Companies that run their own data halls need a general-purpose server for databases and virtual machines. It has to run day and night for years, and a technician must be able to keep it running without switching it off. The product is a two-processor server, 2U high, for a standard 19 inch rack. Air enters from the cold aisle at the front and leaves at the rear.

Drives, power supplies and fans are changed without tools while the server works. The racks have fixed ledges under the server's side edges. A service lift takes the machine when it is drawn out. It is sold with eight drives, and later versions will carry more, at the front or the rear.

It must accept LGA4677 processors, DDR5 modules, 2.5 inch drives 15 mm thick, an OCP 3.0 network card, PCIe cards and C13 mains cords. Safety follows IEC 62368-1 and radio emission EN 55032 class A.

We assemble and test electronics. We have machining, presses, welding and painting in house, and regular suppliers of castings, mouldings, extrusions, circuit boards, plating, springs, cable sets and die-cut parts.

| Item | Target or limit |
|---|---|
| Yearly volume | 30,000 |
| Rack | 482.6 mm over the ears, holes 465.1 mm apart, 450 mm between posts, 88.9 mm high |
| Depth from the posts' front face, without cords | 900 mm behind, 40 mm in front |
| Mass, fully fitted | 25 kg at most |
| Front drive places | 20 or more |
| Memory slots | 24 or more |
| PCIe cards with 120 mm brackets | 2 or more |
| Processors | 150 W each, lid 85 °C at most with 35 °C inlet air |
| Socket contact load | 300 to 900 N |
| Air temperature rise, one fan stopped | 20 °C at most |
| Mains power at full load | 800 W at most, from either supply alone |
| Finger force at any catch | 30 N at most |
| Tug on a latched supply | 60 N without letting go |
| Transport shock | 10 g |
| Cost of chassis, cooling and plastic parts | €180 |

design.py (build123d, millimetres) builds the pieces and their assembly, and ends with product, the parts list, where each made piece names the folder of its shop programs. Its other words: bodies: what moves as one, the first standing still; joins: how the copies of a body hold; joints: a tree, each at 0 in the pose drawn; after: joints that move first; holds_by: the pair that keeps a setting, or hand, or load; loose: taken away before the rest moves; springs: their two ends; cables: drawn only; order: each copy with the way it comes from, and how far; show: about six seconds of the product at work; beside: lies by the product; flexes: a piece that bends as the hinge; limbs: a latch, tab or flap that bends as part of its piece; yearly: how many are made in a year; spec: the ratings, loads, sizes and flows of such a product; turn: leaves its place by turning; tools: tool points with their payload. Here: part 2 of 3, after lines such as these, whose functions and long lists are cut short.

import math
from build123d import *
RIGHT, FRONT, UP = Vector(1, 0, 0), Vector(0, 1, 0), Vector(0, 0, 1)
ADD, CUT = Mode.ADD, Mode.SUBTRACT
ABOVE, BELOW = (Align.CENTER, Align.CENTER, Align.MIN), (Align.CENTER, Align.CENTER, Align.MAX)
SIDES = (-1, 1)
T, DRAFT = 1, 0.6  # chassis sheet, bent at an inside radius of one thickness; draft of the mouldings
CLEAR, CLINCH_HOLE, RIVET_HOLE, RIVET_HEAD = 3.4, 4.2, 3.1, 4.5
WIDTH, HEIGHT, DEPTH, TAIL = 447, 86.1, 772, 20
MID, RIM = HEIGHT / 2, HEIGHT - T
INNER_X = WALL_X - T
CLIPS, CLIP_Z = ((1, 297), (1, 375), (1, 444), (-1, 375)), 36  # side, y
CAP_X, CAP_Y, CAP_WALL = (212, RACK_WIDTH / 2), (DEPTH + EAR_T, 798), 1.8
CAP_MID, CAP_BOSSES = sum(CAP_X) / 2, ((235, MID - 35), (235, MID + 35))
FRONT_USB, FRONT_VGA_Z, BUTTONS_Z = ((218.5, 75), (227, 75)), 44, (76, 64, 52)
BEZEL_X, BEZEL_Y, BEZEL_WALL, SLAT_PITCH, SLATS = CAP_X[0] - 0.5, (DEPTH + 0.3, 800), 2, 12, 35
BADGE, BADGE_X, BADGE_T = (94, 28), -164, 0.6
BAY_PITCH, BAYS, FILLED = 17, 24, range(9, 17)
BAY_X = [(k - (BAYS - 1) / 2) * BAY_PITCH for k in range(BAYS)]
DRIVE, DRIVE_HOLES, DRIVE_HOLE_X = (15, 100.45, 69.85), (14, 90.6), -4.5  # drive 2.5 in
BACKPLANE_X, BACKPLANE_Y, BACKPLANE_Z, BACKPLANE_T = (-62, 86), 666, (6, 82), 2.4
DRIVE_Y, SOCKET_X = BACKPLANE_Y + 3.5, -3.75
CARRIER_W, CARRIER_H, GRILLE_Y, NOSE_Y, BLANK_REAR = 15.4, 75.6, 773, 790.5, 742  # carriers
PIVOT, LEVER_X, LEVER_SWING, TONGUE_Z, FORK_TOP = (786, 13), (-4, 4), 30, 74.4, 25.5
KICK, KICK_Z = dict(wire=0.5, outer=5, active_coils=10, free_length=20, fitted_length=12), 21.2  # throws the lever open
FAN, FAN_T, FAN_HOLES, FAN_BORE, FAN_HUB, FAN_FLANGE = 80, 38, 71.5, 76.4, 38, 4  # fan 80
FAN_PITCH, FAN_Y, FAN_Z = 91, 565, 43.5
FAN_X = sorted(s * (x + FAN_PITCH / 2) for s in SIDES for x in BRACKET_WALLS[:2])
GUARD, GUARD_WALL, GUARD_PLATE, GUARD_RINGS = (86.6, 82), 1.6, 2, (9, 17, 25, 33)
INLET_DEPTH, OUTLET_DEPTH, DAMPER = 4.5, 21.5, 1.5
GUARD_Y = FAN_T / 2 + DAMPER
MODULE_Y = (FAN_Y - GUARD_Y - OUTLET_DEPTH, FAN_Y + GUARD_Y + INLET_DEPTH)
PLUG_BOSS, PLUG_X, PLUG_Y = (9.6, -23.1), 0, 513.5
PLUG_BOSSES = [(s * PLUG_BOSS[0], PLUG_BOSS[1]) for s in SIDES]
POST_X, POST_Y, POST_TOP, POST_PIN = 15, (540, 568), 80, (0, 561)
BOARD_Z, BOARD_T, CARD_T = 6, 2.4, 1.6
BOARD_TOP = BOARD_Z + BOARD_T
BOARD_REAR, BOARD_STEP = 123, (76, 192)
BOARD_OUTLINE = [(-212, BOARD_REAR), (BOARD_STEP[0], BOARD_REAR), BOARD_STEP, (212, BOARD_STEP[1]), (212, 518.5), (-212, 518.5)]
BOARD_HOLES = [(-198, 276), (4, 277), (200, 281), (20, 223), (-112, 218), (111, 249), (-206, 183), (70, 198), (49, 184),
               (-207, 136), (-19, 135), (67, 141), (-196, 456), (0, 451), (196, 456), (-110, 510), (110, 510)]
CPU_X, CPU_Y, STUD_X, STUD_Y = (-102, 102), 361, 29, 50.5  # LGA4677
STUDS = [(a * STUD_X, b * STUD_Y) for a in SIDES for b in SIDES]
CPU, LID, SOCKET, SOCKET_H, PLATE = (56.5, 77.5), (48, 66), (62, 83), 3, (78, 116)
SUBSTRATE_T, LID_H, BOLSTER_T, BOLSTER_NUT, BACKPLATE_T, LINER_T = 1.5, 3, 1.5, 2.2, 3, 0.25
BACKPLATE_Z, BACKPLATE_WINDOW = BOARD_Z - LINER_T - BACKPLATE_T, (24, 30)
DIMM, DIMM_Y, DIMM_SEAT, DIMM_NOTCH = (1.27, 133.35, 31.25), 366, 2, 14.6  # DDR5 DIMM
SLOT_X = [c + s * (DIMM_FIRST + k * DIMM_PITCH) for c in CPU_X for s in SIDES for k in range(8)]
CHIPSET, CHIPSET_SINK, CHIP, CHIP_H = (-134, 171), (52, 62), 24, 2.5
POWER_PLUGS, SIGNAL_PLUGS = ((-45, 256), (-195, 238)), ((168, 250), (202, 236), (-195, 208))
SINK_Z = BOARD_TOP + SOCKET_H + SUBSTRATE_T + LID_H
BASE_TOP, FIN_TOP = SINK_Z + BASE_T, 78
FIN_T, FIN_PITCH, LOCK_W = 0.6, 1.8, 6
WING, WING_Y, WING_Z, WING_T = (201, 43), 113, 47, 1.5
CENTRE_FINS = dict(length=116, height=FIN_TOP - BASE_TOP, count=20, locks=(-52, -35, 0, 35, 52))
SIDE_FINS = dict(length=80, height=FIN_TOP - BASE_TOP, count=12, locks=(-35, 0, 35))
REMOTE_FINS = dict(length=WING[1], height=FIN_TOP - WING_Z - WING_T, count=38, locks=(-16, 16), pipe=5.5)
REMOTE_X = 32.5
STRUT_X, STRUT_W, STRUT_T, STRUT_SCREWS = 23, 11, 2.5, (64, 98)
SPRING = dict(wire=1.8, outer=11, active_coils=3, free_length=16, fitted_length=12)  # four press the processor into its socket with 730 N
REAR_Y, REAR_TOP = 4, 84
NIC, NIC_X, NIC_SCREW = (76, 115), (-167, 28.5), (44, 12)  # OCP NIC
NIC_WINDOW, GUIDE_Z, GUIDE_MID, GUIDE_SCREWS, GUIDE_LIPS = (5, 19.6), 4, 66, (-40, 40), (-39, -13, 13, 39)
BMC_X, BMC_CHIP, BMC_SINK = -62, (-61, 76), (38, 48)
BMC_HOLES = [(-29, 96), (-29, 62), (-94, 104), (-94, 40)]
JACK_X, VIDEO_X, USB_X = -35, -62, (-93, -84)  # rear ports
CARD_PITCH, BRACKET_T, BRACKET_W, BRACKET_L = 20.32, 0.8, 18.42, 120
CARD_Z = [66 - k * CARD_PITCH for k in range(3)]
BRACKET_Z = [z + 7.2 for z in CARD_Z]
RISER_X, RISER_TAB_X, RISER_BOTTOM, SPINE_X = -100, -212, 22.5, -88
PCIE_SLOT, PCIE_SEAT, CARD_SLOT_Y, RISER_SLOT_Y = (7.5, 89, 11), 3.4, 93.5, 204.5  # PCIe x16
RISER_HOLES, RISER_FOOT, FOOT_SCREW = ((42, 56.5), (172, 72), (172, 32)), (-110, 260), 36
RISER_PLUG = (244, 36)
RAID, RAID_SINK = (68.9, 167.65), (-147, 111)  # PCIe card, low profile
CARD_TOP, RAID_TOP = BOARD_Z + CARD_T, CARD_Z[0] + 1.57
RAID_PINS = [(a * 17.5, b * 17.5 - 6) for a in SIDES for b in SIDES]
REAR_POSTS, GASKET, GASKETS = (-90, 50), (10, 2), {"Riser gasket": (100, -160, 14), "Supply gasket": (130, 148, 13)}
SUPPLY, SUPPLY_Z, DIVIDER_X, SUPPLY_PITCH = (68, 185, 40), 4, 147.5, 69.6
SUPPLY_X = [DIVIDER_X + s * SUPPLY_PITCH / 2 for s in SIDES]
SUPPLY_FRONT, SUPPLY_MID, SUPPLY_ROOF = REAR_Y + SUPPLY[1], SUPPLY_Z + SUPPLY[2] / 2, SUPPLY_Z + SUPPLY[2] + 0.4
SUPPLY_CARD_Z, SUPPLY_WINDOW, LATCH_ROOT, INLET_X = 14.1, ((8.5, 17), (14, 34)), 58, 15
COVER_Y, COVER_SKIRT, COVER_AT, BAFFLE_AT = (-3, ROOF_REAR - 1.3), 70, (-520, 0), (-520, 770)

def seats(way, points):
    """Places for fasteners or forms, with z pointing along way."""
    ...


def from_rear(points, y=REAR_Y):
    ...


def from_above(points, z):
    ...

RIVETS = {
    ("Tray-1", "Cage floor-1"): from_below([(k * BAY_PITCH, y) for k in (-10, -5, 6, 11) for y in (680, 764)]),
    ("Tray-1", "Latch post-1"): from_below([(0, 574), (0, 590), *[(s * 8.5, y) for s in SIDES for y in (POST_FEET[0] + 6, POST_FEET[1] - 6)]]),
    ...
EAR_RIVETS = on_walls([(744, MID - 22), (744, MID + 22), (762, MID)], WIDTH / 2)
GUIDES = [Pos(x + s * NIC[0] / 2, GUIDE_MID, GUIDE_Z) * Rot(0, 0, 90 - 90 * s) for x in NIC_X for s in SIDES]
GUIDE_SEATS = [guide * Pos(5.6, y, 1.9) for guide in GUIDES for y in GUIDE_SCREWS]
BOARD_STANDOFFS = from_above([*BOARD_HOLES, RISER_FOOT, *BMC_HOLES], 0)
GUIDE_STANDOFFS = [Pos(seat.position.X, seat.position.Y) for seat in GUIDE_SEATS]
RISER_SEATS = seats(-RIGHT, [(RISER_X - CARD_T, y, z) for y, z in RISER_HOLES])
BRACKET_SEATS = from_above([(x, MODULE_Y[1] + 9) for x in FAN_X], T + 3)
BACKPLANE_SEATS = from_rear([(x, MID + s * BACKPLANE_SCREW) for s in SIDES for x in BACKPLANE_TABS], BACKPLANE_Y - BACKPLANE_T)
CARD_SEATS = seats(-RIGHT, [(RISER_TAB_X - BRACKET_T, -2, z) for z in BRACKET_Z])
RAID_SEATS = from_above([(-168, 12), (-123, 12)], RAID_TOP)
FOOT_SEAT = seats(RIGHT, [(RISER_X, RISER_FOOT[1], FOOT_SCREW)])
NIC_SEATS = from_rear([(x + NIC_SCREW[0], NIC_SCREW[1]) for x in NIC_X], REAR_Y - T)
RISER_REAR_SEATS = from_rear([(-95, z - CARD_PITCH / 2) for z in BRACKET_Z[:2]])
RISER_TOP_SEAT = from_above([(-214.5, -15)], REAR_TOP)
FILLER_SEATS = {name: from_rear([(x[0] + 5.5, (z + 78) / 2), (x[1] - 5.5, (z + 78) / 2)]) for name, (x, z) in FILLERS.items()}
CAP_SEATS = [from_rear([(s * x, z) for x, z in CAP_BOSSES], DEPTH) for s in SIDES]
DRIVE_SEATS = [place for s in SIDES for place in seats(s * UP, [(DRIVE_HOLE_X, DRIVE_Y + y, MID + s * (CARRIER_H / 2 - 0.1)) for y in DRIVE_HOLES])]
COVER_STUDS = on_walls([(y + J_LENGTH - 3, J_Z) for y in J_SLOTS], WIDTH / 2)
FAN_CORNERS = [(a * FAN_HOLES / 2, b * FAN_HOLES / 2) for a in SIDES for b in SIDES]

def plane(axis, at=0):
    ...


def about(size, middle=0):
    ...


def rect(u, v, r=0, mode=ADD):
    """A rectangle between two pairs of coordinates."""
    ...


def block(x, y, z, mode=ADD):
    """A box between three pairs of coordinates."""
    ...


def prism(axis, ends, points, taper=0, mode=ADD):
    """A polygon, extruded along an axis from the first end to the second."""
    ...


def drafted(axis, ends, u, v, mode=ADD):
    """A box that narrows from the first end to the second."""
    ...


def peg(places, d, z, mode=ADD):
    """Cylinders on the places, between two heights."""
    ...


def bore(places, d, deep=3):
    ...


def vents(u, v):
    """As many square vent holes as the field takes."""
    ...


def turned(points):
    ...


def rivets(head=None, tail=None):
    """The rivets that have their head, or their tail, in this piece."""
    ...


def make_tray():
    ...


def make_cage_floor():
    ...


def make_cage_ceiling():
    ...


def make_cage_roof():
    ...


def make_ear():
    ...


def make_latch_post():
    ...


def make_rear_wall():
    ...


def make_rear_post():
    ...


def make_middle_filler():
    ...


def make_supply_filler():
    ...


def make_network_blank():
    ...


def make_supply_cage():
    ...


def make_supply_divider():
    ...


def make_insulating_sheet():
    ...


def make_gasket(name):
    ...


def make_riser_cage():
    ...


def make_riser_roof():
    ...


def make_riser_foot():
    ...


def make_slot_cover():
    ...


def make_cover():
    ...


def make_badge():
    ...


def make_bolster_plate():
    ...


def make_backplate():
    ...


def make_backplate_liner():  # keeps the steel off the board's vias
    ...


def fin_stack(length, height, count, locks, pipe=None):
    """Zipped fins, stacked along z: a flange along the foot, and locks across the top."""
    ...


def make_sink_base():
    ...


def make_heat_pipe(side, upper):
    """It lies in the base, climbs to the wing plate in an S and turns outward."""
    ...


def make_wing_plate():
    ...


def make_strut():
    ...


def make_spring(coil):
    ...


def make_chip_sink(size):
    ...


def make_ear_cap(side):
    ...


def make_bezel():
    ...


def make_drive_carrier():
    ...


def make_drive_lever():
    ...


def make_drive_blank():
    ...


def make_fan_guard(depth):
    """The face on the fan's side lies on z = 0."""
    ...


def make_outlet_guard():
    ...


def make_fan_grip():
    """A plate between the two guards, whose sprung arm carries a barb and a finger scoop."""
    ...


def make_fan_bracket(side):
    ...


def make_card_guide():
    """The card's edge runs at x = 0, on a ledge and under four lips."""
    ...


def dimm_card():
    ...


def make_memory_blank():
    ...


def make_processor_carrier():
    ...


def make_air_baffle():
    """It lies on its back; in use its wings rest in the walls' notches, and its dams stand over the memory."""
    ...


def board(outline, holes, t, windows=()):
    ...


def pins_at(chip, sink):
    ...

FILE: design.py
def make_mainboard():
    holes = [(x, y, 3.2) for x, y in [*BOARD_HOLES, RISER_FOOT, *pins_at(CHIPSET, CHIPSET_SINK)]]
    return board(BOARD_OUTLINE, holes + [(c + x, CPU_Y + y, 4.3) for c in CPU_X for x, y in STUDS], BOARD_T)

def nic_outline(x):
    rear, shoulder, tip = BOARD_REAR - 2 - NIC[1], BOARD_REAR - 8.5, BOARD_REAR - 2
    half = [(NIC[0] / 2, rear), (NIC[0] / 2, shoulder), (34, shoulder), (34, tip)]
    return [(x + u, y) for u, y in half] + [(x - u, y) for u, y in reversed(half)]


def make_management_board():
    return board(nic_outline(BMC_X), [(x, y, 3.2) for x, y in [*BMC_HOLES, *pins_at(BMC_CHIP, BMC_SINK)]], CARD_T)


def make_backplane():
    """Drawn flat: its y is the server's z, and its top faces the rear."""
    (x0, x1), (z0, z1) = BACKPLANE_X, BACKPLANE_Z
    windows = [(about(7, BAY_X[k] + 5), about(34, MID + 4)) for k in FILLED[:-1]]
    return board([(x0, z0), (x1, z0), (x1, z1), (x0, z1)], [(s.position.X, s.position.Z, 3.2) for s in BACKPLANE_SEATS], BACKPLANE_T, windows)


def make_riser_board():
    """Drawn flat: its x is the server's -y, and its y the server's z."""
    (y0, y1), edge, tip = about(PCIE_SLOT[1] - 4.4, RISER_SLOT_Y), BOARD_TOP + PCIE_SLOT[2] + 0.6, BOARD_TOP + PCIE_SEAT
    outline = [(36, edge), (y0, edge), (y0, tip), (y1, tip), (y1, edge), (270, edge), (270, 48), (231, 48), (231, 80), (36, 80)]
    return board([(-y, z) for y, z in outline], [(-y, z, 3.2) for y, z in [*RISER_HOLES, (RISER_FOOT[1], FOOT_SCREW)]], CARD_T)


# Bought parts
def make_rivet():  # its tail is drawn before it is rolled over, as are those of the stud and the latch pin
    return turned([(0, 0), (RIVET_HEAD / 2, 0), (1.5, -0.75), (1.5, -3.5), (1.05, -3.5), (1.05, -2), (0, -1.5)])


def recessed(body, top, size=3):
    with BuildPart() as screw:
        add(body)
        for u, v in ((size, 0.7), (0.7, size)):
            block(about(u), about(v), (top - 0.6, top), CUT)
    return screw.part


def make_pan_screw(length, d=3):
    return recessed(turned([(0, 2.4), (1.6, 2.4), (2.75, 1.1), (2.75, 0), (d / 2, 0), (d / 2, 0.4 - length), (1.1, -length), (0, -length)]), 2.4)


def make_flat_screw(d, head, length):
    return recessed(turned([(0, 0), (head / 2, 0), (d / 2, (d - head) / 2), (d / 2, -length), (0, -length)]), 0, 2.2)


def make_standoff(length):  # a self-clinching one: its head and groove, into which the sheet flows, are left out
    return turned([(1.5, 0), (CLINCH_HOLE / 2, 0), (CLINCH_HOLE / 2, length), (1.5, length)])


def make_stud(length):  # its knurled clinch head under the backplate is left out
    return turned([(0, 0), (2, 0), (2, length - 0.5), (1.55, length), (0, length)])


def hexagon(flats, height, hole, deep):
    with BuildPart() as nut:
        with BuildSketch():
            RegularPolygon(flats / 2, 6, major_radius=False)
        extrude(amount=height)
        bore([Pos(0, 0, height)], hole, deep)
    return nut.part


def make_pillar():
    with BuildPart() as pillar:
        add(hexagon(5.5, 12, 3, 7))
        peg([Pos()], 3, (-6, 0))
    return pillar.part


def make_sink_nut():
    """It bottoms on the bolster's nut, so the spring sets the load."""
    h = BASE_TOP + SPRING["fitted_length"] - BOARD_TOP - BOLSTER_T - BOLSTER_NUT
    return recessed(turned([(2, 0), (3.2, 0), (3.2, h), (5.5, h), (5.5, h + 2.4), (4.9, h + 3), (0, h + 3), (0, 15), (2, 15)]), h + 3, 5)


def make_push_pin(grip):
    return turned([(0, 6), (2.4, 6), (2.4, 5), (2, 5), (2, 0.8), (2.4, 0.8), (2.4, 0), (1.5, 0), (1.5, -grip), (2, -grip), (0.8, -grip - 2.5), (0, -grip - 2.5)])


def make_lever_pin():
    return turned([(0, 7), (1.2, 7), (1.5, 6.7), (1.5, -6.7), (1.2, -7), (0, -7)])


def make_cover_stud():
    return turned([(0, -0.7), (1.05, 0), (1.5, 0), (1.5, -T), (2.5, -T), (2.5, -2.5), (3.6, -2.5), (3.6, -3.3), (0, -3.3)])


def make_latch_pin():
    return turned([(0, -1), (1.05, -2), (1.5, -2), (1.5, 0), (2, 0), (2, 4.4), (1.5, 4.9), (0, 4.9)])


def make_fan_mount():
    end = -DAMPER - FAN_FLANGE
    return turned([(0, GUARD_PLATE + 2), (1.8, GUARD_PLATE + 2), (2.7, GUARD_PLATE), (2.15, GUARD_PLATE), (2.15, 0), (4, 0), (4, -DAMPER),
                   (2.15, -DAMPER), (2.15, end), (2.7, end), (2.4, end - 2), (1, end - 3), (0, end - 3)])


def make_fan_frame():
    """Air flows toward +z."""
    with BuildPart() as frame:
        with BuildSketch(plane("z", -FAN_T / 2), plane("z", FAN_T / 2 - FAN_FLANGE)):
            RectangleRounded(FAN, FAN, 3.5)
        extrude(amount=FAN_FLANGE)
        Cylinder(FAN / 2 - 0.2, FAN_T)
        Box(26, FAN, FAN_T)
        Cylinder(FAN_BORE / 2, FAN_T, mode=CUT)
        peg([Pos()], FAN_HUB, (FAN_T / 2 - 8, FAN_T / 2))
        with PolarLocations(0, 7):
            block((FAN_HUB / 2 - 1, FAN_BORE / 2 + 0.5), about(1.2), (FAN_T / 2 - 7, FAN_T / 2))
        peg([Pos(corner) for corner in FAN_CORNERS], 4.3, about(FAN_T), CUT)
    return frame.part


def make_fan_rotor():  # flat blades
    z = (1 - FAN_T / 2, FAN_T / 2 - 8.4)
    with BuildPart() as rotor:
        with PolarLocations(0, 5):
            with Locations(Pos(FAN_BORE * 3 / 8 - 2, 0, sum(z) / 2) * Rot(50, 0, 0)):
                Box(26, 30, 1.4)
        peg([Pos()], FAN_BORE - 2, z, Mode.INTERSECT)
        peg([Pos()], FAN_HUB, z)
    return rotor.part


def make_fan_plug():
    with BuildPart() as plug:
        z = FAN_Z + PLUG_BOSS[1]
        block(about(2 * PLUG_BOSS[0] + 8), (MODULE_Y[0] - 2, MODULE_Y[0]), about(8, z))
        block(about(10, PLUG_X), (PLUG_Y - 3, MODULE_Y[0]), about(8, z))
        block(about(8, PLUG_X), about(5, PLUG_Y), (BOARD_TOP + 2, z))
        chamfer(plug.edges().group_by(Axis.Z)[0], 1)
        bore(from_rear([(x, z) for x, _ in PLUG_BOSSES], MODULE_Y[0] - 2), 3.2)
    return plug.part


def socket(x, y, height, slot, floor, lead=0):
    with BuildPart() as body:
        block(about(x), about(y), (0, height))
        block(about(slot[0]), about(slot[1]), (floor, height), CUT)
        if lead:
            chamfer(body.faces().sort_by(Axis.Z)[-1].inner_wires()[0].edges(), lead)
    return body.part


def make_fan_header():
    return socket(12, 9, 7.5, (8.3, 5.3), 1.5, 1.2)


def make_card_slot():
    return socket(*PCIE_SLOT, (1.75, PCIE_SLOT[1] - 4), PCIE_SEAT, 0.6)


def make_processor_socket():
    return socket(*SOCKET, SOCKET_H + SUBSTRATE_T, (CPU[0] + 0.2, CPU[1] + 0.2), SOCKET_H)


def make_processor():
    with BuildPart() as chip:
        Box(*CPU, SUBSTRATE_T, align=ABOVE)
        Box(*LID, SUBSTRATE_T + LID_H, align=ABOVE)
    return chip.part


def make_chip():
    with BuildPart() as chip:
        Box(CHIP, CHIP, CHIP_H, align=ABOVE)
    return chip.part


def make_memory_slot():
    end, nose = DIMM[1] / 2, DIMM_SEAT + DIMM_NOTCH - 1.4
    with BuildPart() as slot:
        block(about(6.4), about(144), (0, 6))
        for s in SIDES:
            block(about(6.4), (s * (end - 4), s * end), (6, 13))
        block(about(DIMM[0] + 0.08), about(DIMM[1] + 0.2), (DIMM_SEAT, 20), CUT)
        block(about(2), about(1.3, 1.4), (DIMM_SEAT, DIMM_SEAT + 3.5))
        for s in SIDES:  # end latches
            prism("x", about(5), [(s * (end + u), z) for u, z in ((1.2, 5), (2.6, 5), (2.6, 19), (5, 20), (5, 22), (1.2, 22), (-0.5, nose + 0.6), (-0.5, nose), (1.2, nose))])
    return slot.part


def make_memory_module():
    with BuildPart() as module:
        add(dimm_card())
        with Locations(*[(0, s * (12 + 11.5 * k), z) for s in SIDES for k in range(5) for z in (11.5, 24.5)], (0, 0, 24)):
            Box(DIMM[0] + 2, 8, 11)
    return module.part

def make_drive():
    with BuildPart() as drive:
        block(about(DRIVE[0]), (DRIVE_Y, DRIVE_Y + DRIVE[1]), about(DRIVE[2], MID))
        bore(DRIVE_SEATS, 3, 7)
        bore(seats(-RIGHT, [(-DRIVE[0] / 2, DRIVE_Y + y, z) for y in DRIVE_HOLES for z in about(61.72, MID)]), 3, 1.2)
        block(about(5.3, SOCKET_X), (DRIVE_Y, DRIVE_Y + 5.5), about(41.3, MID), CUT)
    return drive.part


def make_drive_socket():
    with BuildPart() as body:
        block(about(7, SOCKET_X), (BACKPLANE_Y, DRIVE_Y), about(46, MID))
        block(about(5, SOCKET_X), (DRIVE_Y, DRIVE_Y + 5), about(41, MID))
        chamfer(body.edges().group_by(Axis.Y)[-1], 1.5)
    return body.part


def make_edge_socket():
    """It straddles the mainboard's edge, which lies at y = 0."""
    with BuildPart() as body:
        block(about(72), (-8, 6), (-2, 5))
        block(about(72), (0, 6), (0, BOARD_T), CUT)
        block(about(68.3), (-8, -2), (-0.05, CARD_T + 0.1), CUT)
    return body.part


def make_supply_socket():
    with BuildPart() as body:
        mouth = SUPPLY_FRONT + 1.5
        block(about(57), (mouth, mouth + 12), (BOARD_TOP, 20))
        block(about(55), (mouth + 12, mouth + 27), (BOARD_TOP, 17))
        with GridLocations(3, 1, 17, 1):
            block(about(1), (mouth + 15, mouth + 27), (15.5, 17), CUT)
        block(about(50.4), (mouth, SUPPLY_FRONT + 11), about(1.8, SUPPLY_CARD_Z), CUT)
        chamfer(body.faces().sort_by(Axis.Y)[0].inner_wires()[0].edges(), 1.5)
    return body.part


def make_supply():
    z = SUPPLY_MID
    with BuildPart() as supply:
        block(about(SUPPLY[0]), (REAR_Y, SUPPLY_FRONT), about(SUPPLY[2], z))
        block(about(50), (SUPPLY_FRONT, SUPPLY_FRONT + 11), about(CARD_T, SUPPLY_CARD_Z))
        block((30, SUPPLY[0] / 2), (REAR_Y, LATCH_ROOT), about(18, z), CUT)
        block(about(16.3, INLET_X), (REAR_Y, REAR_Y + 18), about(24.25, z), CUT)  # C14
        for x, dz, length in ((-2, -7, 12), (-2, 7, 12), (2, 0, 15)):
            block(about(4, INLET_X + x), (REAR_Y + 18 - length, REAR_Y + 18), about(2, z + dz))
        with BuildSketch(plane("y", REAR_Y)):
            vents((-28, 0), about(36, z))
        extrude(amount=-4, mode=CUT)
    return supply.part


def make_supply_latch():
    z, x, catch = SUPPLY_MID, SUPPLY[0] / 2, SUPPLY_WINDOW[0][0] + 0.7
    with BuildPart() as latch:
        prism("z", about(16, z), [(x - 0.2, LATCH_ROOT), (x - 1.6, LATCH_ROOT), (x - 1.6, -24.6), (x - 5.6, -24.6), (x - 5.6, -8), (x - 7, -8), (x - 7, -26),
                                  (x - 0.2, -26), (x - 0.2, catch), (x + 1.1, catch), (x + 1.1, catch + 1), (x - 0.2, catch + 6)])
    return latch.part


def make_supply_handle():
    with BuildPart() as handle:
        with BuildSketch(plane("z", SUPPLY_MID)):
            rect((-33, 4), (-20, REAR_Y + 10), 6)
            rect((-29, 0), (-16, REAR_Y + 10), 3, CUT)
            rect((-40, 10), (REAR_Y, 30), mode=CUT)
        extrude(amount=3, both=True)
    return handle.part


def make_mains_plug():
    z = SUPPLY_MID
    with BuildPart() as plug:
        block(about(15.8, INLET_X), (REAR_Y, REAR_Y + 17.5), about(23, z))  # C13
        for x, dz in ((-2, -7), (-2, 7), (2, 0)):
            block(about(4, INLET_X + x), (REAR_Y + 2, REAR_Y + 18), about(2, z + dz), CUT)
        drafted("y", (REAR_Y, -24), about(17, INLET_X), about(26, z))
        with Locations(*from_rear([(INLET_X, z)], -24)):
            Cone(7, 4.5, 16, align=ABOVE)
    return plug.part


def make_connector(x, y, z):
    """A header with its latching plug"""
    with BuildPart() as connector:
        Box(x, y, z / 2, align=ABOVE)
        Box(x - 2, y - 2, z, align=ABOVE)
        block((0, x / 2), about(y / 3), (0, z - 1))
    return connector.part


def make_cable_clip():
    with BuildPart() as clip:
        with BuildSketch(Plane.XZ):
            rect((-8.6, 0), about(10), 2)
            rect((-T, 0), (-13, 0))
            rect((-7.6, -T), about(7.6), 1, CUT)
            rect((-6, -2.6), (0, 6), mode=CUT)
        extrude(amount=6, both=True)
        bore(seats(RIGHT, [(0, 0, -9)]), RIVET_HOLE)
    return clip.part


def make_jack():
    with BuildPart() as jack:
        block(about(16), (0, 21), (0, 13.4))
        block(about(11.9), (0, 15), (5, 11.8), CUT)  # RJ45 jack
        block(about(6.3), (0, 15), (3.5, 5), CUT)
        block(about(4.06), (0, 15), (1.8, 3.5), CUT)
        block(about(6.3), (6.2, 15), (1.8, 3.5), CUT)
    return jack.part


def make_port(size, mouth):
    with BuildPart() as port:
        block(about(size[0]), (0, size[1]), (0, size[2]))
        block(about(mouth[0]), (0, 8), about(mouth[1], size[2] / 2), CUT)
    return port.part


def make_ear_module(side):
    """Ports or buttons on a small board, shut in between the ear and its cap."""
    face = CAP_Y[1] - CAP_WALL
    with BuildPart() as module:
        block((side * 215, side * 231.5), (CAP_Y[0] + 4, face), (30, 83))
        block((side * 224, side * 228.5), (CAP_Y[0], face), (30, 83))
        if side < 0:
            for x, z in FRONT_USB:
                block(about(5.8, -x), (face, CAP_Y[1]), about(13.2, z))
                block(about(4.6, -x), (face - 7, CAP_Y[1]), about(12, z), CUT)
            block(about(8.4, -CAP_MID), (face, CAP_Y[1]), about(16.6, FRONT_VGA_Z))
        else:
            peg(seats(FRONT, [(CAP_MID - 2, face, z) for z in BUTTONS_Z]), 7, (0, CAP_WALL))
    return module.part


def make_raid_card():
    tip, rear = RISER_X - CARD_T - PCIE_SEAT, REAR_Y + 2 * T + BRACKET_T
    fingers = CARD_SLOT_Y - PCIE_SLOT[1] / 2 + 2.2
    with BuildPart() as card:
        block((tip - RAID[0], tip - 12), (rear, rear + RAID[1]), (0, 1.57))
        block((tip - 13, tip - 8.25), (rear + 26, fingers + 53), (0, 1.57))
        block((tip - 13, tip), (fingers, fingers + 50.3), (0, 1.57))
        bore([Pos(0, 0, -CARD_Z[0]) * seat for seat in RAID_SEATS], 3.2)
    return card.part


def pin_sink(x, y, pitch, pin, height, posts=()):
    with BuildPart() as sink:
        Box(x, y, 4, align=ABOVE)
        grid = GridLocations(*pitch, int((x - pin[0]) / pitch[0]) + 1, int((y - pin[1]) / pitch[1]) + 1).local_locations
        with Locations(*[p for p in grid if all((p.position - post).length > 5 for post in posts)]):
            Box(*pin, height, align=ABOVE)
    return sink.part


def make_raid_pins():
    with BuildPart() as pins:
        peg([Pos(pin) for pin in RAID_PINS], 4.8, (4, 12))
        peg([Pos(pin) for pin in RAID_PINS], 3, (0, 4))
    return pins.part


def make_raid_bracket():
    with BuildPart() as bracket:
        add(Pos(0, 0, BRACKET_Z[0]) * make_slot_cover())
        for seat in RAID_SEATS:
            block(about(7, seat.position.X), (REAR_Y + 2 * T, seat.position.Y + 3.5), (CARD_Z[0] - 1.8, CARD_Z[0]))
        bore(RAID_SEATS, 3, 4)
    return bracket.part


def make_raid_components():
    with BuildPart() as chips:
        with Locations((-152, 33)):
            with GridLocations(11.5, 15.5, 3, 2):
                Box(9.5, 13.5, 1, align=ABOVE)
        with Locations((-146, 69), (-127, 28), (-118, 20), (-130, 58)):
            Box(7, 9, 2, align=ABOVE)
        add(Pos(-161, 158) * make_connector(24, 28, 9))
        add(Pos(RAID_SINK) * pin_sink(49, 62, (4.6, 5), (2.4, 2.4), 12, RAID_PINS))
        peg([Pos(RAID_SINK) * Pos(pin) for pin in RAID_PINS], 3, (0, 4), CUT)
    return chips.part


def make_network_faceplate():
    with BuildPart() as plate:
        block((-41, NIC_SCREW[0] + 4.5), (REAR_Y - T, REAR_Y), (3.5, 21))
        with Locations((-12, 0), (12, 0)):
            block(about(14.6), (REAR_Y, REAR_Y + 49), (BOARD_Z + CARD_T, BOARD_Z + CARD_T + 9.6))
            block(about(14), (0, REAR_Y + 48), about(8.95, BOARD_Z + CARD_T + 4.8), CUT)
        bore(from_rear([NIC_SCREW], REAR_Y - T), CLEAR)
    return plate.part


def make_cover_latch():  # its toggle is left out
    with BuildPart() as housing:
        block(about(28), about(82, -10), (RIM - T, RIM))
        block(about(24), about(62, -10), (POST_TOP + 0.2, RIM))
        block(about(20.6), about(58.6, -10), (POST_TOP + 1.2, RIM), CUT)
        block(about(4.4), about(14, 4), (POST_TOP, RIM), CUT)  # the post's pin enters here
        bore([Pos(-POST_PIN[0], -POST_PIN[1]) * place for place in rivets(tail="Cover latch")], RIVET_HOLE)
    return housing.part


def make_cover_lever():
    with BuildPart() as lever:
        block(about(20.6), (-30, 14), (RIM - 1, HEIGHT))
        peg(seats(RIGHT, [(0, 14, RIM - 1)]), 4, about(20.6))
    return lever.part


# Places in the server
CPUS = [Pos(x, CPU_Y) for x in CPU_X]
MODULES = [Pos(x, FAN_Y, FAN_Z) for x in FAN_X]
OUTLETS, INLETS = ([module * Rot(turn, 0, 0) * Pos(0, 0, GUARD_Y) for module in MODULES] for turn in (90, -90))
CARRIERS = [Pos(BAY_X[k], 0) for k in FILLED]
SUPPLIES = [Pos(x, 0) for x in SUPPLY_X]
BACKPLANE = plane("y", BACKPLANE_Y).location
BACKPLANE_POWER, BACKPLANE_SIGNALS = (-4, 16), ((-36, 14), (52, 16))
RISER_BOARD = Plane((RISER_X, 0, 0), -FRONT, -RIGHT).location
COVER = Pos(*COVER_AT, -COVER_SKIRT)
RIVET_PLACES = [COVER * place if pair[0] == "Cover-1" else place for pair, places in RIVETS.items() for place in places]


def stacked(x, y, z, side=1):
    return [cpu * Plane((side * x, y, z), side * FRONT, side * RIGHT).location for cpu in CPUS]


def at(places, piece):
    return [place * piece for place in places]


def on_sinks(places):
    return [cpu * place for cpu in CPUS for place in places]


def on_studs(z):
    return on_sinks(from_above(STUDS, z))


if __name__ == "__main__":
    middle = CENTRE_FINS["count"] * FIN_PITCH / 2
    ear, side_fins, remote_fins = make_ear(), fin_stack(**SIDE_FINS), fin_stack(**REMOTE_FINS)
    long_screw, short_screw = make_pan_screw(6), make_pan_screw(5)
    power, signal = make_connector(14, 22, 16), make_connector(9, 16, 12)
    assembly = Compound(children=[
        Pos() * make_tray(),  # Tray-1
        Pos() * make_cage_floor(),  # Cage floor-1
        Pos() * make_cage_ceiling(),  # Cage ceiling-1
        Pos() * make_cage_roof(),  # Cage roof-1
        Pos() * make_latch_post(),  # Latch post-1
        Pos(*POST_PIN, POST_TOP) * make_latch_pin(),  # Latch pin-1
        Pos() * make_rear_wall(),  # Rear wall-1
        *at([Pos(x, 0) for x in REAR_POSTS], make_rear_post()),  # Rear post
        Pos() * make_supply_cage(),  # Supply cage-1
        Pos() * make_supply_divider(),  # Supply divider-1
        Pos(0, 0, SUPPLY_ROOF + T) * make_insulating_sheet(),  # Insulating sheet-1
        *at([Pos(s * INNER_X, y, CLIP_Z) * Rot(0, 0, 90 - 90 * s) for s, y in CLIPS], make_cable_clip()),  # Cable clip
        *at(RIVET_PLACES, make_rivet()),  # Rivet
        *at(BOARD_STANDOFFS, make_standoff(BOARD_Z)),  # Board standoff
        *at(GUIDE_STANDOFFS, make_standoff(GUIDE_Z)),  # Guide standoff
        *at([Pos(0, 0, HEIGHT) * Rot(0, 180, 0), Pos()], ear),  # Ear
        *at(EAR_RIVETS, make_rivet()),  # Ear rivet
        Pos() * make_ear_cap(-1),  # Port cap-1
        Pos() * make_ear_cap(1),  # Button cap-1
        Pos() * make_ear_module(-1),  # Port module-1
        Pos() * make_ear_module(1),  # Button module-1
        *at(sum(CAP_SEATS, []), make_flat_screw(2.5, 4.4, 8)),  # Cap screw
        Pos() * make_bezel(),  # Bezel-1
        plane("y", BEZEL_Y[1] + BADGE_T).location * Pos(BADGE_X, MID) * make_badge(),  # Badge-1
        BACKPLANE * make_backplane(),  # Backplane-1
        *at(CARRIERS, make_drive_socket()),  # Drive socket
        *at(BACKPLANE_SEATS, short_screw),  # Backplane screw
        *at(CARRIERS, make_drive_carrier()),  # Drive carrier
        *at(CARRIERS, make_drive_lever()),  # Drive lever
        *at([bay * seats(RIGHT, [(0, *PIVOT)])[0] for bay in CARRIERS], make_lever_pin()),  # Lever pin
        *at([bay * seats(FRONT, [(0, GRILLE_Y, KICK_Z)])[0] for bay in CARRIERS], make_spring(KICK)),  # Lever spring
        *at(CARRIERS, make_drive()),  # Drive
        *at([bay * seat for bay in CARRIERS for seat in DRIVE_SEATS], make_flat_screw(3, 5, 6)),  # Drive screw
        *at([Pos(x, 0) for k, x in enumerate(BAY_X) if k not in FILLED], make_drive_blank()),  # Drive blank
        Pos() * make_fan_bracket(-1),  # Left fan bracket-1
        Pos() * make_fan_bracket(1),  # Right fan bracket-1
        *at(BRACKET_SEATS, make_pan_screw(4)),  # Bracket screw
        *at([module * Rot(90, 0, 0) for module in MODULES], make_fan_frame()),  # Fan frame
        *at([module * Rot(90, 0, 0) for module in MODULES], make_fan_rotor()),  # Fan rotor
        *at(INLETS, make_fan_guard(INLET_DEPTH)),  # Inlet guard
        *at(OUTLETS, make_outlet_guard()),  # Outlet guard
        *at([guard * Pos(corner) for pair in zip(INLETS, OUTLETS) for guard in pair for corner in FAN_CORNERS], make_fan_mount()),  # Fan mount
        *at([module * Rot(0, 0, 90 - 90 * s) for module in MODULES for s in SIDES], make_fan_grip()),  # Fan grip
        *at([Pos(x, 0) for x in FAN_X], make_fan_plug()),  # Fan plug
        *at([guard * Pos(*boss, OUTLET_DEPTH + 2) for guard in OUTLETS for boss in PLUG_BOSSES], make_pan_screw(9.5, 2.9)),  # Plug screw
        Pos(0, 0, BOARD_Z) * make_mainboard(),  # Mainboard-1
        *at(from_above(BOARD_HOLES, BOARD_TOP) + from_above(BMC_HOLES, CARD_TOP), long_screw),  # Board screw
        *at(from_above([(x + PLUG_X, PLUG_Y) for x in FAN_X], BOARD_TOP), make_fan_header()),  # Fan header
        *at(SUPPLIES, make_supply_socket()),  # Supply socket
        *at(from_above([(x, BOARD_REAR) for x in (*NIC_X, BMC_X)], BOARD_Z), make_edge_socket()),  # Edge socket
        *at(from_above(POWER_PLUGS, BOARD_TOP) + [BACKPLANE * Pos(*BACKPLANE_POWER, BACKPLANE_T) * Rot(0, 0, 90),
            RISER_BOARD * Pos(-RISER_PLUG[0], RISER_PLUG[1]) * Rot(180, 0, 90)], power),  # Power connector
        *at(from_above(SIGNAL_PLUGS, BOARD_TOP) + [BACKPLANE * Pos(*xz, BACKPLANE_T) * Rot(0, 0, 90) for xz in BACKPLANE_SIGNALS], signal),  # Signal connector
        *at(from_above([(x, DIMM_Y) for x in SLOT_X], BOARD_TOP), make_memory_slot()),  # Memory slot
        *at(from_above([(x, DIMM_Y) for x in SLOT_X[1::2]], BOARD_TOP + DIMM_SEAT), make_memory_module()),  # Memory module
        *at(from_above([(x, DIMM_Y) for x in SLOT_X[::2]], BOARD_TOP + DIMM_SEAT), make_memory_blank()),  # Memory blank
        Pos(*CHIPSET, BOARD_TOP) * make_chip(),  # Chipset-1
        Pos(*CHIPSET, BOARD_TOP + CHIP_H) * make_chip_sink(CHIPSET_SINK),  # Chipset sink-1
        *at(from_above(pins_at(CHIPSET, CHIPSET_SINK), BOARD_TOP + CHIP_H + 2.5), make_push_pin(BOARD_T + CHIP_H + 2.5)),  # Long push pin
        *at(on_sinks([Pos(0, 0, BACKPLATE_Z)]), make_backplate()),  # Backplate

        *at(on_sinks([Pos(0, 0, BOARD_Z - LINER_T)]), make_backplate_liner()),  # Backplate liner
        *at(on_studs(BACKPLATE_Z), make_stud(20)),  # Socket stud
        *at(on_sinks([Pos(0, 0, BOARD_TOP)]), make_bolster_plate()),  # Bolster plate
        *at(on_studs(BOARD_TOP + BOLSTER_T), hexagon(7, BOLSTER_NUT, 4, BOLSTER_NUT)),  # Bolster nut
        *at(on_sinks([Pos(0, 0, BOARD_TOP)]), make_processor_socket()),  # Processor socket
        *at(on_sinks([Pos(0, 0, BOARD_TOP + SOCKET_H)]), make_processor()),  # Processor
        *at(on_sinks([Pos(0, 0, SINK_Z - LID_H)]), make_processor_carrier()),  # Processor carrier
        *at(CPUS, make_sink_base()),  # Sink base
        *at(stacked((FIN_PITCH - FIN_T) / 2 - middle, 0, BASE_TOP), fin_stack(**CENTRE_FINS)),  # Centre fins
        *at([place for s in SIDES for place in stacked(middle + (FIN_PITCH - FIN_T) / 2, 0, BASE_TOP, s)], side_fins),  # Side fins
        *at([place for s in SIDES for place in stacked(REMOTE_X, WING_Y, WING_Z + WING_T, s)], remote_fins),  # Remote fins
        *at(CPUS, make_heat_pipe(-1, False)),  # Lower left heat pipe
        *at(CPUS, make_heat_pipe(1, False)),  # Lower right heat pipe
        *at(CPUS, make_heat_pipe(-1, True)),  # Upper left heat pipe
        *at(CPUS, make_heat_pipe(1, True)),  # Upper right heat pipe
        *at(on_sinks([Pos(0, WING_Y, WING_Z)]), make_wing_plate()),  # Wing plate
        *at(on_sinks([Pos(s * STRUT_X, 0) for s in SIDES]), make_strut()),  # Strut
        *at(on_sinks([Pos(s * STRUT_X, y, z + STRUT_T) for s in SIDES for y, z in zip(STRUT_SCREWS, (BASE_TOP, WING_Z + WING_T))]), make_pan_screw(8)),  # Strut screw
        *at(on_sinks(seats(-UP, [(s * STRUT_X, STRUT_SCREWS[1], WING_Z) for s in SIDES])), hexagon(5.5, 2.4, 3, 2.4)),  # Strut nut
        *at(on_studs(BASE_TOP), make_spring(SPRING)),  # Sink spring
        *at(on_studs(BOARD_TOP + BOLSTER_T + BOLSTER_NUT), make_sink_nut()),  # Sink nut
        Pos(0, 0, BOARD_Z) * make_management_board(),  # Management board-1
        Pos(*BMC_CHIP, CARD_TOP) * make_chip(),  # Management controller-1
        Pos(*BMC_CHIP, CARD_TOP + CHIP_H) * make_chip_sink(BMC_SINK),  # Controller sink-1
        *at(from_above(pins_at(BMC_CHIP, BMC_SINK), CARD_TOP + CHIP_H + 2.5), make_push_pin(CARD_T + CHIP_H + 2.5)),  # Short push pin
        Pos(JACK_X, REAR_Y + T + 0.3, CARD_TOP) * make_jack(),  # Management jack-1
        Pos(VIDEO_X, REAR_Y + T + 0.3, CARD_TOP) * make_port((30, 16, 12.6), (16.6, 8)),  # Video socket-1
        *at(from_above([(x, REAR_Y + T + 0.3) for x in USB_X], CARD_TOP), make_port((7, 18, 14.2), (5.1, 12.5))),  # USB socket
        *at(GUIDES, make_card_guide()),  # Card guide
        *at(GUIDE_SEATS, short_screw),  # Guide screw
        Pos(0, 0, BOARD_Z) * board(nic_outline(NIC_X[0]), [], CARD_T),  # Network card-1
        Pos(NIC_X[0] - 4, 86, CARD_TOP) * pin_sink(58, 44, (3, 50), (1.2, 44), 11),  # Network sink-1
        Pos(NIC_X[0], 0) * make_network_faceplate(),  # Network faceplate-1
        Pos(NIC_X[1], 0) * make_network_blank(),  # Network blank-1
        Pos() * make_middle_filler(),  # Middle filler-1
        Pos() * make_supply_filler(),  # Supply filler-1
        Pos(*GASKETS["Supply gasket"][1:], REAR_TOP) * make_gasket("Supply gasket"),  # Supply gasket-1
        *at(NIC_SEATS + sum(FILLER_SEATS.values(), []) + RISER_REAR_SEATS, short_screw),  # Rear screw
        Pos() * make_riser_cage(),  # Riser cage-1
        Pos() * make_riser_roof(),  # Riser roof-1
        Pos(*GASKETS["Riser gasket"][1:], REAR_TOP) * make_gasket("Riser gasket"),  # Riser gasket-1
        *at([seat * Pos(0, 0, -CARD_T - 12) for seat in RISER_SEATS], make_standoff(12)),  # Riser standoff
        RISER_BOARD * make_riser_board(),  # Riser board-1
        *at([Pos(RISER_X - CARD_T / 2, RISER_SLOT_Y, BOARD_TOP),
             *[RISER_BOARD * Pos(-CARD_SLOT_Y, z + CARD_T / 2, CARD_T) * Rot(0, 0, 90) for z in CARD_Z]], make_card_slot()),  # Card slot
        Pos() * make_riser_foot(),  # Riser foot-1
        Pos(*RISER_FOOT, BOARD_TOP) * make_pillar(),  # Riser pillar-1
        *at(RISER_SEATS + FOOT_SEAT + CARD_SEATS + from_above([RISER_FOOT], BOARD_TOP + 12 + T), short_screw),  # Riser screw
        RISER_TOP_SEAT[0] * make_flat_screw(3, RIVET_HEAD, 5),  # Roof screw-1
        *at([Pos(0, 0, z) for z in BRACKET_Z[1:]], make_slot_cover()),  # Slot cover
        Pos(0, 0, CARD_Z[0]) * make_raid_card(),  # RAID card-1
        Pos() * make_raid_bracket(),  # RAID bracket-1
        *at(RAID_SEATS, make_pan_screw(4)),  # Card screw
        Pos(0, 0, RAID_TOP) * make_raid_components(),  # RAID components-1
        Pos(*RAID_SINK, RAID_TOP) * make_raid_pins(),  # RAID pins-1
        *at(SUPPLIES, make_supply()),  # Power supply
        *at(SUPPLIES, make_supply_latch()),  # Supply latch
        *at(SUPPLIES, make_supply_handle()),  # Supply handle
        *at(SUPPLIES, make_mains_plug()),  # Mains plug
        COVER * make_cover(),  # Cover-1
        *at([COVER * place for place in COVER_STUDS], make_cover_stud()),  # Cover stud
        COVER * Pos(POST_PIN) * make_cover_latch(),  # Cover latch-1
        COVER * Pos(POST_PIN) * make_cover_lever(),  # Cover lever-1
        Pos(BAFFLE_AT) * make_air_baffle(),  # Air baffle-1
    ])


def named(piece, count, first=1):
    return [f"{piece}-{k}" for k in range(first, first + count)]


def nth(k, *pieces):
    return [f"{piece}-{k}" for piece in pieces]


def put(copies, way=UP, travel=100):
    return {"put": [copies] if isinstance(copies, str) else copies, "from": list(way), "travel": travel}


def group(name, *steps):
    return {"group": name, "steps": list(steps)}


def first(*copies):
    return {"put": list(copies)}


def made(material, finish, *pieces):
    return {piece: {"folder": piece.lower().replace(" ", "_"), "material": material, "finish": finish} for piece in pieces}


def bought(what, material, finish, grams, **more):
    return {"bought": what, "material": material, "finish": finish, "grams": grams, **more}


def thread(d, pitch, start, end, male=True):
    return {"male": male, "d": d, "pitch": pitch, "from": list(start), "to": list(end)}


def flat_screw(d, pitch, length):
    what = f"countersunk {'screw M' if pitch > 0 else 'thread-forming screw '}{d} x {length}, small head, cross recess PH1"
    return bought(what, "steel", "zinc steel", 0.3, threads=[thread(d, pitch, (0, 0, -1), (0, 0, -length))])


def tapped(places, start, end):
    return [thread(3, 0.5, (place * Pos(0, 0, start)).position, (place * Pos(0, 0, end)).position, False) for place in places]


STEEL, PLASTIC = "galvanised steel DX51D", "PC-ABS V0"
FAN_UNIT = "fan 80 x 38 12 V 36 W 130 CFM 750 Pa, PWM"
NIC_UNIT, RAID_UNIT = "OCP NIC 3.0 network card, two SFP28 ports, 10 W", "PCIe RAID card, half height, eight SAS ports, 10 W"
SUPPLY_UNIT = "hot-plug power supply 900 W, 100 to 240 V in, 12 V 75 A out, fused, with C14 inlet and its own cooling"
PIECES = {
    **made(STEEL, "zinc steel", "Tray", "Cage floor", "Cage ceiling", "Cage roof", "Latch post", "Rear wall", "Rear post", "Supply cage", "Supply divider", "Ear",
           "Network blank", "Middle filler", "Supply filler", "Riser cage", "Riser roof", "Riser foot", "Slot cover", "Cover"),
    **made("steel DC01", "nickel", "Bolster plate", "Strut"),
    **made("mild steel S235", "nickel", "Backplate"),
    **made(PLASTIC, "black plastic", "Port cap", "Button cap", "Drive carrier", "Drive blank", "Left fan bracket", "Right fan bracket",
           "Inlet guard", "Outlet guard", "Fan grip", "Memory blank", "Processor carrier", "Card guide", "Air baffle"),
    **made(PLASTIC, "dark grey plastic", "Bezel"),
    **made("PA6-GF30 V0", "black plastic", "Drive lever"),
    **made("PC V0", "black plastic", "Insulating sheet", "Backplate liner"),
    **made("foam", "#b3ab96 fabric", "Riser gasket", "Supply gasket"),  # foam under metallised fabric
    **made("aluminium 5052-H32", "aluminium", "Badge"),
    **made("aluminium 1050-H14", "nickel", "Centre fins", "Side fins", "Remote fins"),
    **made("aluminium 6063-T6", "nickel", "Sink base"),
    **made("aluminium 6063-T6", "black paint", "Chipset sink", "Controller sink"),  # anodised and dyed black
    **made("copper", "nickel", "Wing plate"),
    **made("spring steel", "steel", "Sink spring", "Lever spring"),
    **made("FR4", "green", "Mainboard", "Backplane", "Management board", "Riser board"),  # power and management nets only, no data lanes
    **{piece: {"bought": standard} for standard, pieces in {
        "ISO7045 M3x4": ["Bracket screw", "Card screw"], "ISO7045 M3x5": ["Backplane screw", "Guide screw", "Rear screw", "Riser screw"], "ISO7045 M3x6": ["Board screw"], "ISO7045 M3x8": ["Strut screw"],
        "TAPPING 2.9x9.5": ["Plug screw"], "ISO4032 M3": ["Strut nut"], "ISO4035 M4": ["Bolster nut"], "STUD M4x20": ["Socket stud"],
        "STANDOFF M3x4": ["Guide standoff"], "STANDOFF M3x6": ["Board standoff"], "STANDOFF M3x12": ["Riser standoff"]}.items() for piece in pieces},
    **{piece: bought("countersunk semi-tubular rivet 3 x 3.5", "steel", "zinc steel", 0.2) for piece in ("Rivet", "Ear rivet")},
    "Latch pin": bought("shoulder rivet 4 x 4.9, stem 3", "steel", "zinc steel", 0.6),
    "Cover stud": bought("spool rivet 5 x 3.3, stem 3", "steel", "zinc steel", 0.4),
    "Lever pin": bought("grooved pin 3 x 14, steel, ISO 8740", "steel", "zinc steel", 0.8),
    "Cap screw": flat_screw(2.5, -1.1, 8),
    "Drive screw": flat_screw(3, 0.5, 6),
    "Roof screw": flat_screw(3, 0.5, 5),
    "Riser pillar": bought("male-female hexagon standoff M3 x 12 + 6, 5.5 across flats", "brass", "nickel", 2.4,
                           threads=[thread(3, 0.5, (0, 0, 0), (0, 0, -6)), thread(3, 0.5, (0, 0, 12), (0, 0, 5), False)]),
    "Sink nut": bought("heat sink sleeve nut M4, cross recess PH2", "steel", "nickel", 6, threads=[thread(4, 0.7, (0, 0, 0), (0, 0, 15), False)]),
    "Long push pin": bought("sprung push pin 3 x 7.4", "PA6", "black plastic", 0.3, flexible=True),
    "Short push pin": bought("sprung push pin 3 x 6.6", "PA6", "black plastic", 0.3, flexible=True),
    "Cable clip": bought("cable clip for 8 mm", "PA6", "black plastic", 0.6),
    "Port module": bought("front port module, two USB and VGA, with lead", "PBT", "dark grey plastic", 25),
    "Button module": bought("front button module, three lit buttons, with lead", "PBT", "dark grey plastic", 20),
    "Drive": bought("drive 2.5 in, 15 mm, SAS, 7 W", "aluminium", "aluminium", 200, threads=tapped(DRIVE_SEATS, -2.8, -7)),
    "Drive socket": bought("SAS drive socket, 29 contacts", "LCP", "black plastic", 3),
    "Fan frame": bought(FAN_UNIT, "PBT-GF30", "black plastic", 130),
    "Fan rotor": bought(FAN_UNIT, "PBT-GF30", "black plastic", 80),
    "Fan mount": bought("pull-through rubber fan mount 4.3", "silicone", "white rubber", 0.3),
    "Fan plug": bought("blind-mate fan plug, four contacts, float 1", "PA6", "black plastic", 2),
    "Fan header": bought("blind-mate fan header, four contacts", "PA6", "black plastic", 1),
    "Supply socket": bought("power card-edge socket, right angle, 100 A", "LCP", "black plastic", 25),
    "Edge socket": bought("straddle-mount card-edge socket, 168 contacts", "LCP", "black plastic", 8),
    "Card slot": bought("PCIe x16 card-edge socket", "LCP", "#2b2d3a plastic", 9),
    "Power connector": bought("power header with latching plug, 12 V 25 A", "PA6", "#1c4f9c plastic", 6),
    "Signal connector": bought("signal header with latching plug", "PA6", "black plastic", 2),
    "Memory slot": bought("DDR5 DIMM socket, 288 contacts, with end latches", "PA6", "black plastic", 9),
    "Memory module": bought("DDR5 DIMM 32 GB, 5 W", "FR4", "#2a332c plastic", 20),
    "Chipset": bought("chipset, ball grid 24 x 24, 11 W", "epoxy", "black plastic", 4),
    "Management controller": bought("management controller, ball grid 24 x 24, 3 W", "epoxy", "black plastic", 3),
    "Processor socket": bought("LGA4677 socket", "LCP", "black plastic", 40),
    "Processor": bought("processor LGA4677, 150 W", "copper", "nickel", 120),
    **{f"{level} {side} heat pipe": bought(f"heat pipe 6 x 265, bent, {level.lower()} {side}", "copper", "nickel", 26) for level in ("Lower", "Upper") for side in ("left", "right")},
    "Management jack": bought("RJ45 jack, shielded", "steel", "nickel", 5),
    "Video socket": bought("VGA socket", "PBT", "#1c3f8c plastic", 8),
    "USB socket": bought("USB 3 socket, upright", "steel", "nickel", 3),
    "Network card": bought(NIC_UNIT, "FR4", "#1d5c38 plastic", 45),
    "Network sink": bought(NIC_UNIT, "aluminium", "black paint", 45),
    "Network faceplate": bought(NIC_UNIT, "steel", "nickel", 30),
    "RAID card": bought(RAID_UNIT, "FR4", "#2c6238 plastic", 55),
    "RAID bracket": bought(RAID_UNIT, "steel", "nickel", 13, threads=tapped(RAID_SEATS, -1.57, -3.37)),
    "RAID components": bought(RAID_UNIT, "aluminium", "black paint", 60),
    "RAID pins": bought(RAID_UNIT, "brass", "brass", 4),
    "Power supply": bought(SUPPLY_UNIT, "steel", "zinc steel", 850),
    "Supply latch": bought(SUPPLY_UNIT, "PC", "#c3dc32 plastic", 6, flexible=True),
    "Supply handle": bought(SUPPLY_UNIT, "PC", "black plastic", 3),
    "Mains plug": bought("mains cord with C13 plug, 250 V 10 A", "PVC", "black plastic", 30, prop=True),  # the cords belong to the rack
    "Cover latch": bought("flush lever latch for covers", "PC", "black plastic", 10),
    "Cover lever": bought("flush lever latch for covers", "PC", "dark grey plastic", 4),
}

RIVET_NAMES, count = {}, 1
for pair, places in RIVETS.items():
    RIVET_NAMES[pair], count = named("Rivet", len(places), count), count + len(places)
TWO, FOUR, EIGHT = range(1, 3), range(1, 5), range(1, 9)
PIPES = [f"{level} {side} heat pipe" for level in ("Lower", "Upper") for side in ("left", "right")]
RAID_PARTS = nth(1, "RAID card", "RAID bracket", "RAID components", "RAID pins")
ON_MAINBOARD = [*named("Fan header", 4), *named("Supply socket", 2), *named("Power connector", 2), *named("Signal connector", 3),
                *named("Memory slot", 32), *named("Processor socket", 2), "Chipset-1", "Card slot-1"]
ON_BACKPLANE = ["Power connector-3", *named("Signal connector", 2, 4)]
ON_MANAGEMENT = [*nth(1, "Management controller", "Management jack", "Video socket"), *named("USB socket", 2)]


def riveting(*pairs):
    """One step for each side from which these pieces' rivets go in."""
    steps = {}
    for pair in pairs:
        for name, place in zip(RIVET_NAMES[pair], RIVETS[pair]):
            steps.setdefault(tuple(round(v) for v in place.z_axis.direction), []).append(name)
    return [put(names, way, 8) for way, names in steps.items()]


def fan_module(k):
    return [*nth(k, "Fan frame", "Inlet guard", "Outlet guard", "Fan plug"), *named("Plug screw", 2, 2 * k - 1), *named("Fan grip", 2, 2 * k - 1), *named("Fan mount", 8, 8 * k - 7)]


def fan_steps(k):
    return group(f"fan {k}", first(*nth(k, "Fan frame", "Fan rotor")), put(named("Fan mount", 4, 8 * k - 7), FRONT, 15), put(named("Fan mount", 4, 8 * k - 3), -FRONT, 15),
                 put(f"Fan grip-{2 * k - 1}", -RIGHT, 20), put(f"Fan grip-{2 * k}", RIGHT, 20), put(f"Inlet guard-{k}", FRONT, 20), put(f"Outlet guard-{k}", -FRONT, 20),
                 put(f"Fan plug-{k}", -FRONT, 10), put(named("Plug screw", 2, 2 * k - 1), -FRONT, 15))


def sink_steps(k):
    return group(f"sink {k}", first(f"Sink base-{k}"), put(nth(k, *PIPES[:2]), UP, 40), put(f"Wing plate-{k}", UP, 20), put(named("Strut", 2, 2 * k - 1), UP, 40),
                 put(named("Strut screw", 4, 4 * k - 3), UP, 40), put(named("Strut nut", 2, 2 * k - 1), -UP, 10),
                 put(nth(k, *PIPES[2:]), UP, 50), put(f"Remote fins-{k}", -RIGHT, 75), put(f"Remote fins-{k + 2}", RIGHT, 75),
                 put([*nth(k, "Centre fins", "Side fins"), f"Side fins-{k + 2}"], UP, 60))


def drive_steps(k):
    screws = named("Drive screw", 4, 4 * k - 3)
    return group(f"drive {k}", first(f"Drive carrier-{k}"), put(f"Drive-{k}", RIGHT, 20), put(screws[:2], -UP, 10), put(screws[2:], UP, 10),
                 put(f"Lever spring-{k}", FRONT, 20))


def cable(d, finish, *points, body="frame"):
    """It runs through the points, heading from the one before to the one after."""
    path = [Vector(p) for p in (points[0], *points, points[-1])]
    return {"d": d, "finish": finish, "through": [[body, list(p), list((after - before).normalized())] for before, p, after in zip(path, path[1:], path[2:])]}


def limb(name, copy, box, root, axis, angle):
    return {"name": name, "of": copy, "box": box, "at": list(root), "axis": list(axis), "range": [0, angle]}


def slide(name, way, travel, after):
    return {"name": name, "type": "slide", "on": "frame", "moves": name, "at": [0, 0, 0], "axis": list(way), "range": [0, travel], "comes_out": True, "after": after}


BEHIND_BACKPLANE = BACKPLANE_Y - BACKPLANE_T
GRIP_BEND, CATCH_BEND, LATCH_BEND, HOOK_BEND, BEZEL_PULL = 3.2, 5.6, 1.6, 4.3, 160  # degrees that free each catch; mm
FAN_LEAD = [(28, 10, 29), (30, 0, 34), (29, -12, 39), (29, -17, 40.8), (30, -19.7, 37), (38.5, -19.7, 15), (38.5, -19.7, -15), (20, -19.7, -33), (3, -22, -29), (3, -36, -29), (3, -43, -26)]
product = {
    "name": "2U dual-socket rack server",
    "yearly": 30000,
    "pieces": PIECES,
    "bodies": {
        "frame": ["Tray-1"],
        "bezel": ["Bezel-1", "Badge-1"],
        **{f"fan {k}": fan_module(k) for k in FOUR},
        **{f"rotor {k}": [f"Fan rotor-{k}"] for k in FOUR},
        **{f"supply {k}": nth(k, "Power supply", "Supply handle") for k in TWO},
        **{f"cord {k}": [f"Mains plug-{k}"] for k in TWO},
        **{f"supply latch {k}": [f"Supply latch-{k}"] for k in TWO},
        **{f"drive {k}": [*nth(k, "Drive carrier", "Drive", "Lever pin", "Lever spring"), *named("Drive screw", 4, 4 * k - 3)] for k in EIGHT},
        **{f"lever {k}": [f"Drive lever-{k}"] for k in EIGHT},
        "cover lever": ["Cover lever-1"],
    },
